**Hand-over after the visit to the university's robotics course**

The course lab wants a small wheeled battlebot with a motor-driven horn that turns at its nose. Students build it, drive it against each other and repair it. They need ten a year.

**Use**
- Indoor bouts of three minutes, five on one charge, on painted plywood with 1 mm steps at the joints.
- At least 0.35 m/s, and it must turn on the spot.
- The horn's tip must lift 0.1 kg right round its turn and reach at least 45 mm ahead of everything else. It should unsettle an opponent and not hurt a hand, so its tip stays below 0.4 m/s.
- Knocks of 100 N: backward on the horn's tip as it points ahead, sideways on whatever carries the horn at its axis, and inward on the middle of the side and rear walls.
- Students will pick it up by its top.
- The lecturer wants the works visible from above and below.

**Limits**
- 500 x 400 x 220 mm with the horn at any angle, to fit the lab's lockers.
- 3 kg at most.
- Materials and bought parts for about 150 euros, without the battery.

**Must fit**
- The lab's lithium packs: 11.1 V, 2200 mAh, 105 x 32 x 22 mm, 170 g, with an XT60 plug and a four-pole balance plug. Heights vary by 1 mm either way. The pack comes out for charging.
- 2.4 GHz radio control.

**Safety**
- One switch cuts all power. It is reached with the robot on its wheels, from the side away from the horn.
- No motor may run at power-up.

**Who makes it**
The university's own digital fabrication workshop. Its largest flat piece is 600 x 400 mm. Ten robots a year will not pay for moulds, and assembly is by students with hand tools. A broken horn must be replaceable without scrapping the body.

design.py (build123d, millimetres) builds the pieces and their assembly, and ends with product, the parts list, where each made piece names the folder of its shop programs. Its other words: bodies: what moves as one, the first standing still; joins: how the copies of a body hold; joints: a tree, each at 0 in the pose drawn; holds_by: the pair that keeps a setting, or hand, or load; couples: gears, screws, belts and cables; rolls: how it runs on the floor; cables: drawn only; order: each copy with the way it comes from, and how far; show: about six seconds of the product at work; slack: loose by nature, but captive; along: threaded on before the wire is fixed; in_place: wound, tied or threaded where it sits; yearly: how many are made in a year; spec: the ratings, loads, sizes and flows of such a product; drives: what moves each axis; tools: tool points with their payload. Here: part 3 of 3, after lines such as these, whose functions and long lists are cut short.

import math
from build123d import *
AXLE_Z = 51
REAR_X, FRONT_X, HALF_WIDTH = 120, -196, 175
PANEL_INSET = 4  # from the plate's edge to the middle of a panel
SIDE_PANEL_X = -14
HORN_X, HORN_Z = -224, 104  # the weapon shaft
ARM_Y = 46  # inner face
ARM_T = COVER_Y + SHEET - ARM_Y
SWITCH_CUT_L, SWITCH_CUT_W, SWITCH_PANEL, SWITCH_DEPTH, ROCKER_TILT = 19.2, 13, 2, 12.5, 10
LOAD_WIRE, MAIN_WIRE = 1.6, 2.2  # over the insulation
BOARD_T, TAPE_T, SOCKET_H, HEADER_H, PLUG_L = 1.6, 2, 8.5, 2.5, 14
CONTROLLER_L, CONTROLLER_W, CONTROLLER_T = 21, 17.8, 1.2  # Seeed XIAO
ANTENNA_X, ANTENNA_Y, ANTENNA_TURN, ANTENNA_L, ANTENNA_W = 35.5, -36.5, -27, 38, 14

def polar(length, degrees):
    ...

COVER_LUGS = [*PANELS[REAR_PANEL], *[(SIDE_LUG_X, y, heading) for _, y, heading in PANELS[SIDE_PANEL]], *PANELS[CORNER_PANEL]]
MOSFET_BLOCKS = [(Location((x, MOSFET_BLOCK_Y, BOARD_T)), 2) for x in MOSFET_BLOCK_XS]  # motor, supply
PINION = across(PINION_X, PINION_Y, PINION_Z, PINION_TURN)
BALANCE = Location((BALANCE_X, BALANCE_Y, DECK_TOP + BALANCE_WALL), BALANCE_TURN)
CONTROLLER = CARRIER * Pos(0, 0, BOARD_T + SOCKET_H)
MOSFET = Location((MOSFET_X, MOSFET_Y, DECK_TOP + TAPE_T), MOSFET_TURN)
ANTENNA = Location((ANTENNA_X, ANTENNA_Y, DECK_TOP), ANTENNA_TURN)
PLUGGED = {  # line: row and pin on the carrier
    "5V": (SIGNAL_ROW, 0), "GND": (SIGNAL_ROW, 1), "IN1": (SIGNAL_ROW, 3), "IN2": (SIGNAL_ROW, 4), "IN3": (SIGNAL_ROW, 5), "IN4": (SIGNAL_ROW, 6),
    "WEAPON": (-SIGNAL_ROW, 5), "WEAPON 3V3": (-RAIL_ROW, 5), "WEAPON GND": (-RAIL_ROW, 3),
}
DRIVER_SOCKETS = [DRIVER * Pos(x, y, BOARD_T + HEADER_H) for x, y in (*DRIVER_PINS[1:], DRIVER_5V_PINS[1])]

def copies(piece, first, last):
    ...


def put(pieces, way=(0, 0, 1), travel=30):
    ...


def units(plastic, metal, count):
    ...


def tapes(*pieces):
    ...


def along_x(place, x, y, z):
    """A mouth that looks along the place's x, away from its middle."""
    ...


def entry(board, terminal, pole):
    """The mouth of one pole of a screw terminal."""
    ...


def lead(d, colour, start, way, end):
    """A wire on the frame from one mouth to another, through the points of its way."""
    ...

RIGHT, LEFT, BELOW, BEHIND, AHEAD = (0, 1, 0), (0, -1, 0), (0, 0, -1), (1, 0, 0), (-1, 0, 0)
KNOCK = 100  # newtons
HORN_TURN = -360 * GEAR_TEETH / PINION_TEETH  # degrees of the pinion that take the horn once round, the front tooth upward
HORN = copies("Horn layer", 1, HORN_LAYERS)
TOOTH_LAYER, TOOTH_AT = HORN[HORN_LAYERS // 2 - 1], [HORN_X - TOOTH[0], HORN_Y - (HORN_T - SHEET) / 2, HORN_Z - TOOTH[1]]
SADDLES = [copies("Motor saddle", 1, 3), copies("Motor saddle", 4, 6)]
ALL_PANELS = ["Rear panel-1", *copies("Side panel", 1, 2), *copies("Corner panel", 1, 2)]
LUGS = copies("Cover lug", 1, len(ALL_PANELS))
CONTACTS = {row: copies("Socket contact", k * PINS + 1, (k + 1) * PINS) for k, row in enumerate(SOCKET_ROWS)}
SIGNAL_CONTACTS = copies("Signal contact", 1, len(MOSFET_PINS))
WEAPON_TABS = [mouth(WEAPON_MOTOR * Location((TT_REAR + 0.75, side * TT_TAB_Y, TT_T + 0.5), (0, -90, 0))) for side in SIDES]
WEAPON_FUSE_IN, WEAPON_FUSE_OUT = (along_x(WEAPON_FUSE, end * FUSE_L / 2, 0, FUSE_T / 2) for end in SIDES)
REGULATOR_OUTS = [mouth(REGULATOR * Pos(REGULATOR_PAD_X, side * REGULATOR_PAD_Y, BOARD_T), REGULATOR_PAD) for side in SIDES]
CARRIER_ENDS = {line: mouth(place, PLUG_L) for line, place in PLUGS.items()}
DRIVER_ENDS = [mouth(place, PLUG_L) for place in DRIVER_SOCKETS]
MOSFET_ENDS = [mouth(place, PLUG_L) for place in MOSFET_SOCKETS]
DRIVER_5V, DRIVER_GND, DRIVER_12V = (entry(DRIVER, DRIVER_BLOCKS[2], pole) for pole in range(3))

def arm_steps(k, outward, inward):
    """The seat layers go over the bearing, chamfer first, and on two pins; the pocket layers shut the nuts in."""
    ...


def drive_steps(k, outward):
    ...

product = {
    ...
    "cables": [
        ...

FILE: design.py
        lead(LOAD_WIRE, "#d8402c", REGULATOR_OUTS[0], [], WEAPON_FUSE_IN),
        lead(LOAD_WIRE, "#d8402c", WEAPON_FUSE_OUT, [(-65.5, -8.5, 34), (-70, -10.5, 31.5)], entry(MOSFET, MOSFET_BLOCKS[1], 1)),
        lead(LOAD_WIRE, "black", REGULATOR_OUTS[1], [(-41, -3, 34), (-60, -8.5, 38.5), (-74, -7, 34)], entry(MOSFET, MOSFET_BLOCKS[1], 0)),
        lead(LOAD_WIRE, "black", entry(MOSFET, MOSFET_BLOCKS[0], 0), [(-91, -14, 31.5), (-99, -21, 41.5), (-102, -33, 57)], WEAPON_TABS[1]),
        lead(LOAD_WIRE, "#b8201c", entry(MOSFET, MOSFET_BLOCKS[0], 1), [(-89, -11, 31), (-98, -19, 42), (-103, -32, 62)], WEAPON_TABS[0]),
        lead(1.3, "#1c3cc0", CARRIER_ENDS["5V"], [(-29, 18, 80.2), (-36, 21, 77), (-44.5, 25.5, 68.5), (-50, 40, 68), (-40, 47, 65), (-23, 45.5, 63.5), (-6.5, 52.5, 70.5), (10, 64.5, 71), (21.5, 61.5, 71.5), (20.5, 47, 69), (4, 33, 66), (-3, 24, 61.5)], DRIVER_5V),
        lead(1.3, "#1a8a72", CARRIER_ENDS["GND"], [(-26.5, 18.5, 80.2), (-35, 24, 75), (-45, 29, 70), (-48, 39.5, 66.5), (-39, 44.5, 65), (-23, 44, 62), (-5.5, 49, 69), (9, 62.5, 71.5), (20.5, 60, 70.5), (18, 48, 69), (5.5, 38, 67.5), (-4.5, 23, 59.5)], DRIVER_GND),
        lead(1.3, "black", CARRIER_ENDS["IN1"], [(-19, 20, 80.2), (-22.5, 41.5, 69), (-12, 64, 73), (8, 69.5, 73), (25, 59, 73), (23.5, 35.5, 74), (11.5, 11, 77)], DRIVER_ENDS[0]),
        lead(1.3, "white", CARRIER_ENDS["IN2"], [(-17, 20, 80.2), (-21, 40.5, 69.5), (-11, 62.5, 73), (8, 68, 73.5), (24, 57.5, 74), (21, 35, 75), (9.5, 8, 78)], DRIVER_ENDS[1]),
        lead(1.3, "#7a5a38", CARRIER_ENDS["IN3"], [(-14, 18.5, 79.5), (-22, 42, 73.5), (-10, 61, 73), (7, 66.5, 73), (22, 57, 73), (20.5, 36, 76), (11, 7, 79)], DRIVER_ENDS[2]),
        lead(1.3, "#e04a38", CARRIER_ENDS["IN4"], [(-11.5, 20, 80.2), (-16, 40, 69.5), (-9, 59.5, 73), (7, 65, 73), (20.5, 56, 74), (17.5, 36, 74), (8.5, 6.5, 79.5)], DRIVER_ENDS[3]),
        lead(1.3, "#1c3cc0", DRIVER_ENDS[4], [(-1, 5, 77), (-3, 27, 77), (10, 41, 78), (37, 42, 78), (48, 24, 79), (47, 1, 79.5), (32, -8, 79.5), (13, -7, 78)], DRIVER_ENDS[5]),
        lead(1.3, "#7a3c78", MOSFET_ENDS[0], [(-50, -62, 28), (-32, -73, 52), (-24, -84, 73), (-15, -79, 78), (-18, -64, 78), (-25.5, -48, 77.5), (-24.5, -25, 74), (-15.5, -15, 80.2)], CARRIER_ENDS["WEAPON"]),
        lead(1.3, "#e8862c", MOSFET_ENDS[1], [(-47, -57, 28), (-34, -57, 38), (-24, -49, 55.5), (-18.5, -39, 70), (-14, -22, 80.2)], CARRIER_ENDS["WEAPON 3V3"]),
        lead(1.3, "black", MOSFET_ENDS[2], [(-45, -55, 28.5), (-33, -55, 38.5), (-24, -46, 57), (-19, -35, 72), (-18.5, -22, 80.2)], CARRIER_ENDS["WEAPON GND"]),
        lead(1.1, "black", along_x(CONTROLLER, 10, -4.5, HEADER_H + CONTROLLER_T + 1.2), [(-3.5, -6, 66), (-5, -17, 61), (2, -29, 45), (9, -30, 27)], along_x(ANTENNA, 3 - ANTENNA_L / 2, 0, 1)),
    ],
    "order": [
        {"put": ["Bottom plate-1"]},
        {"group": "skid", "steps": [{"put": ["Skid seat-1"]}, put("Marble-1"), put("Skid pad-1")]},
        put("@skid", BELOW), put(copies("Bracket screw", 9, 10), BELOW), put(copies("Washer", 9, 10)), put(copies("Bracket nut", 9, 10)),
        {"group": "switch", "steps": [
            {"put": ["Switch holder-1"]}, put(copies("Insert", 6, 7), BELOW),
            put(["Main switch-1", "Switch rocker-1"], BEHIND), put(copies("Switch sleeve", 1, 2), AHEAD),
        ]},
        put("@switch"), put(copies("Washer", 18, 19), BELOW), put(copies("Belly screw", 6, 7), BELOW),
        {"group": "right arm", "steps": arm_steps(0, RIGHT, LEFT)},
        {"group": "left arm", "steps": [
            *arm_steps(1, LEFT, RIGHT),
            put(["Weapon gearbox-1", "Weapon motor can-1", "Weapon end cap-1", "Weapon motor shaft-1"], RIGHT),
            put("Pinion-1", RIGHT), put("Locking screw-1", Plane(PINION).x_dir), put("Gear guard-1", RIGHT),
            put(copies("Weapon motor screw", 1, 2), RIGHT, 50), put(copies("Washer", 11, 12), LEFT), put(copies("Bracket nut", 11, 12), LEFT),
        ]},
        {"group": "weapon", "steps": [
            {"put": ["Weapon shaft-1"]}, *[put(layer, RIGHT, 80) for layer in HORN[::-1]], put(copies("Stack pin", 1, 2), RIGHT),
            put("Gear-1", LEFT, 60), put("Locking screw-2", BELOW), put("@right arm", RIGHT, 40), put("@left arm", LEFT, 70),
        ]},
        put("@weapon"), put(copies("Arm washer", 1, 4), BELOW), put(copies("Arm screw", 1, 4), BELOW),
        *[put([right, left]) for right, left in zip(*SADDLES)],
        *drive_steps(1, RIGHT), *drive_steps(2, LEFT),
        put(copies("Washer", 1, 8)[::2], BELOW), put(copies("Washer", 1, 8)[1::2], BELOW), put(copies("Bracket screw", 1, 8), BELOW), put(copies("Bracket nut", 1, 8), travel=70),
        {"group": "walls", "steps": [
            {"put": ["Tunnel wall-2"]}, put(tapes("Weapon fuse-1"), RIGHT), put("Weapon fuse-1", RIGHT), put("Tunnel bulkhead-1", RIGHT), put("Tunnel wall-1", RIGHT),
            put(tapes("Cut-off board-1", "Fuse-1"), RIGHT), put(["Cut-off board-1", "Cut-off pads-1"], RIGHT), put("Fuse-1", RIGHT),
        ]},
        put("@walls"),
        {"group": "lid", "steps": [
            {"put": ["Tunnel lid-1"]}, put(["Foam pad-1", *tapes("Regulator board-1")], BELOW), put(["Regulator board-1", "Regulator pads-1"], BELOW),
            put(tapes("Carrier board-1", "Driver board-1")),
        ]},
        put("@lid"), put("Battery pack-1", BEHIND, 100), {"put": ["Pack strap-1"], "in_place": "threaded"},
        put([*tapes("Mosfet board-1"), "Antenna-1", "Balance socket-1"]), put("Balance plug-1", -Plane(BALANCE).x_dir, 5),
        {"group": "controller", "steps": [
            {"put": ["Carrier board-1"]},
            *[put([f"Pin socket-{k}", *row]) for k, row in enumerate(CONTACTS.values(), 1)],
            put(["Controller-1", "Controller fittings-1"]),
        ]},
        put("@controller"),
        put(["Driver board-1", "Driver terminals-1", "Driver heat sink-1", "Driver chips-1", "Driver fittings-1"]),
        {"group": "weapon switch", "steps": [
            {"put": ["Mosfet board-1", "Mosfet terminals-1", "Mosfet chips-1", "Mosfet fittings-1"]},
            put(["Signal plug-1", *SIGNAL_CONTACTS], MOSFET_ENDS[0][1]),
        ]},
        put("@weapon switch"),
        put("Jumper cap-1"), *units("Jumper socket", "Jumper contact", len(DRIVER_SOCKETS)), *units("Jumper plug", "Jumper pin", len(PLUGGED)),
        put("Pack plug-1"), put(["Harness plug-1", "Harness plug cap-1"], RIGHT, 12),
        *[{"group": lug, "steps": [{"put": [lug]}, put(f"Insert-{k}", BELOW)]} for k, lug in enumerate(LUGS, 1)],
        {"group": "cover", "steps": [  # cemented with the bottom plate as its jig
            {"put": ["Top plate-1"]}, put(ALL_PANELS, BELOW),
            *[put(f"@{lug}", (*polar(1, heading - 90), 0)) for lug, (_, _, heading) in zip(LUGS, COVER_LUGS)],
        ]},
        put("@cover", travel=150), put(copies("Washer", 13, 17), BELOW), put(copies("Belly screw", 1, 5), BELOW),
    ],
    "show": [
        {"move": {"pinion": HORN_TURN}, "seconds": 2, "steady": True},
        {"move": {"roll": 300, "pinion": 2 * HORN_TURN}, "seconds": 2, "steady": True},
        {"move": {"roll": 0, "pinion": 3 * HORN_TURN}, "seconds": 2, "steady": True},
        {"move": {"main switch": 2 * ROCKER_TILT}, "seconds": 0.5},
    ],
    "spec": {
        "grams": 2300,
        "volts": 11.1,
        "loads": [  # knocks from an opponent
            {"on": TOOTH_LAYER, "newtons": KNOCK, "way": [1, 0, 0], "at": TOOTH_AT},
            {"on": "Arm cover layer-1", "newtons": KNOCK, "way": LEFT, "at": [HORN_X, ARM_Y + ARM_T, HORN_Z]},
            {"on": "Side panel-1", "newtons": KNOCK, "way": LEFT, "at": [SIDE_PANEL_X, HALF_WIDTH - PANEL_INSET, AXLE_Z]},
            {"on": "Rear panel-1", "newtons": KNOCK, "way": [-1, 0, 0], "at": [REAR_X - PANEL_INSET, 0, AXLE_Z]},
        ],
    },
}
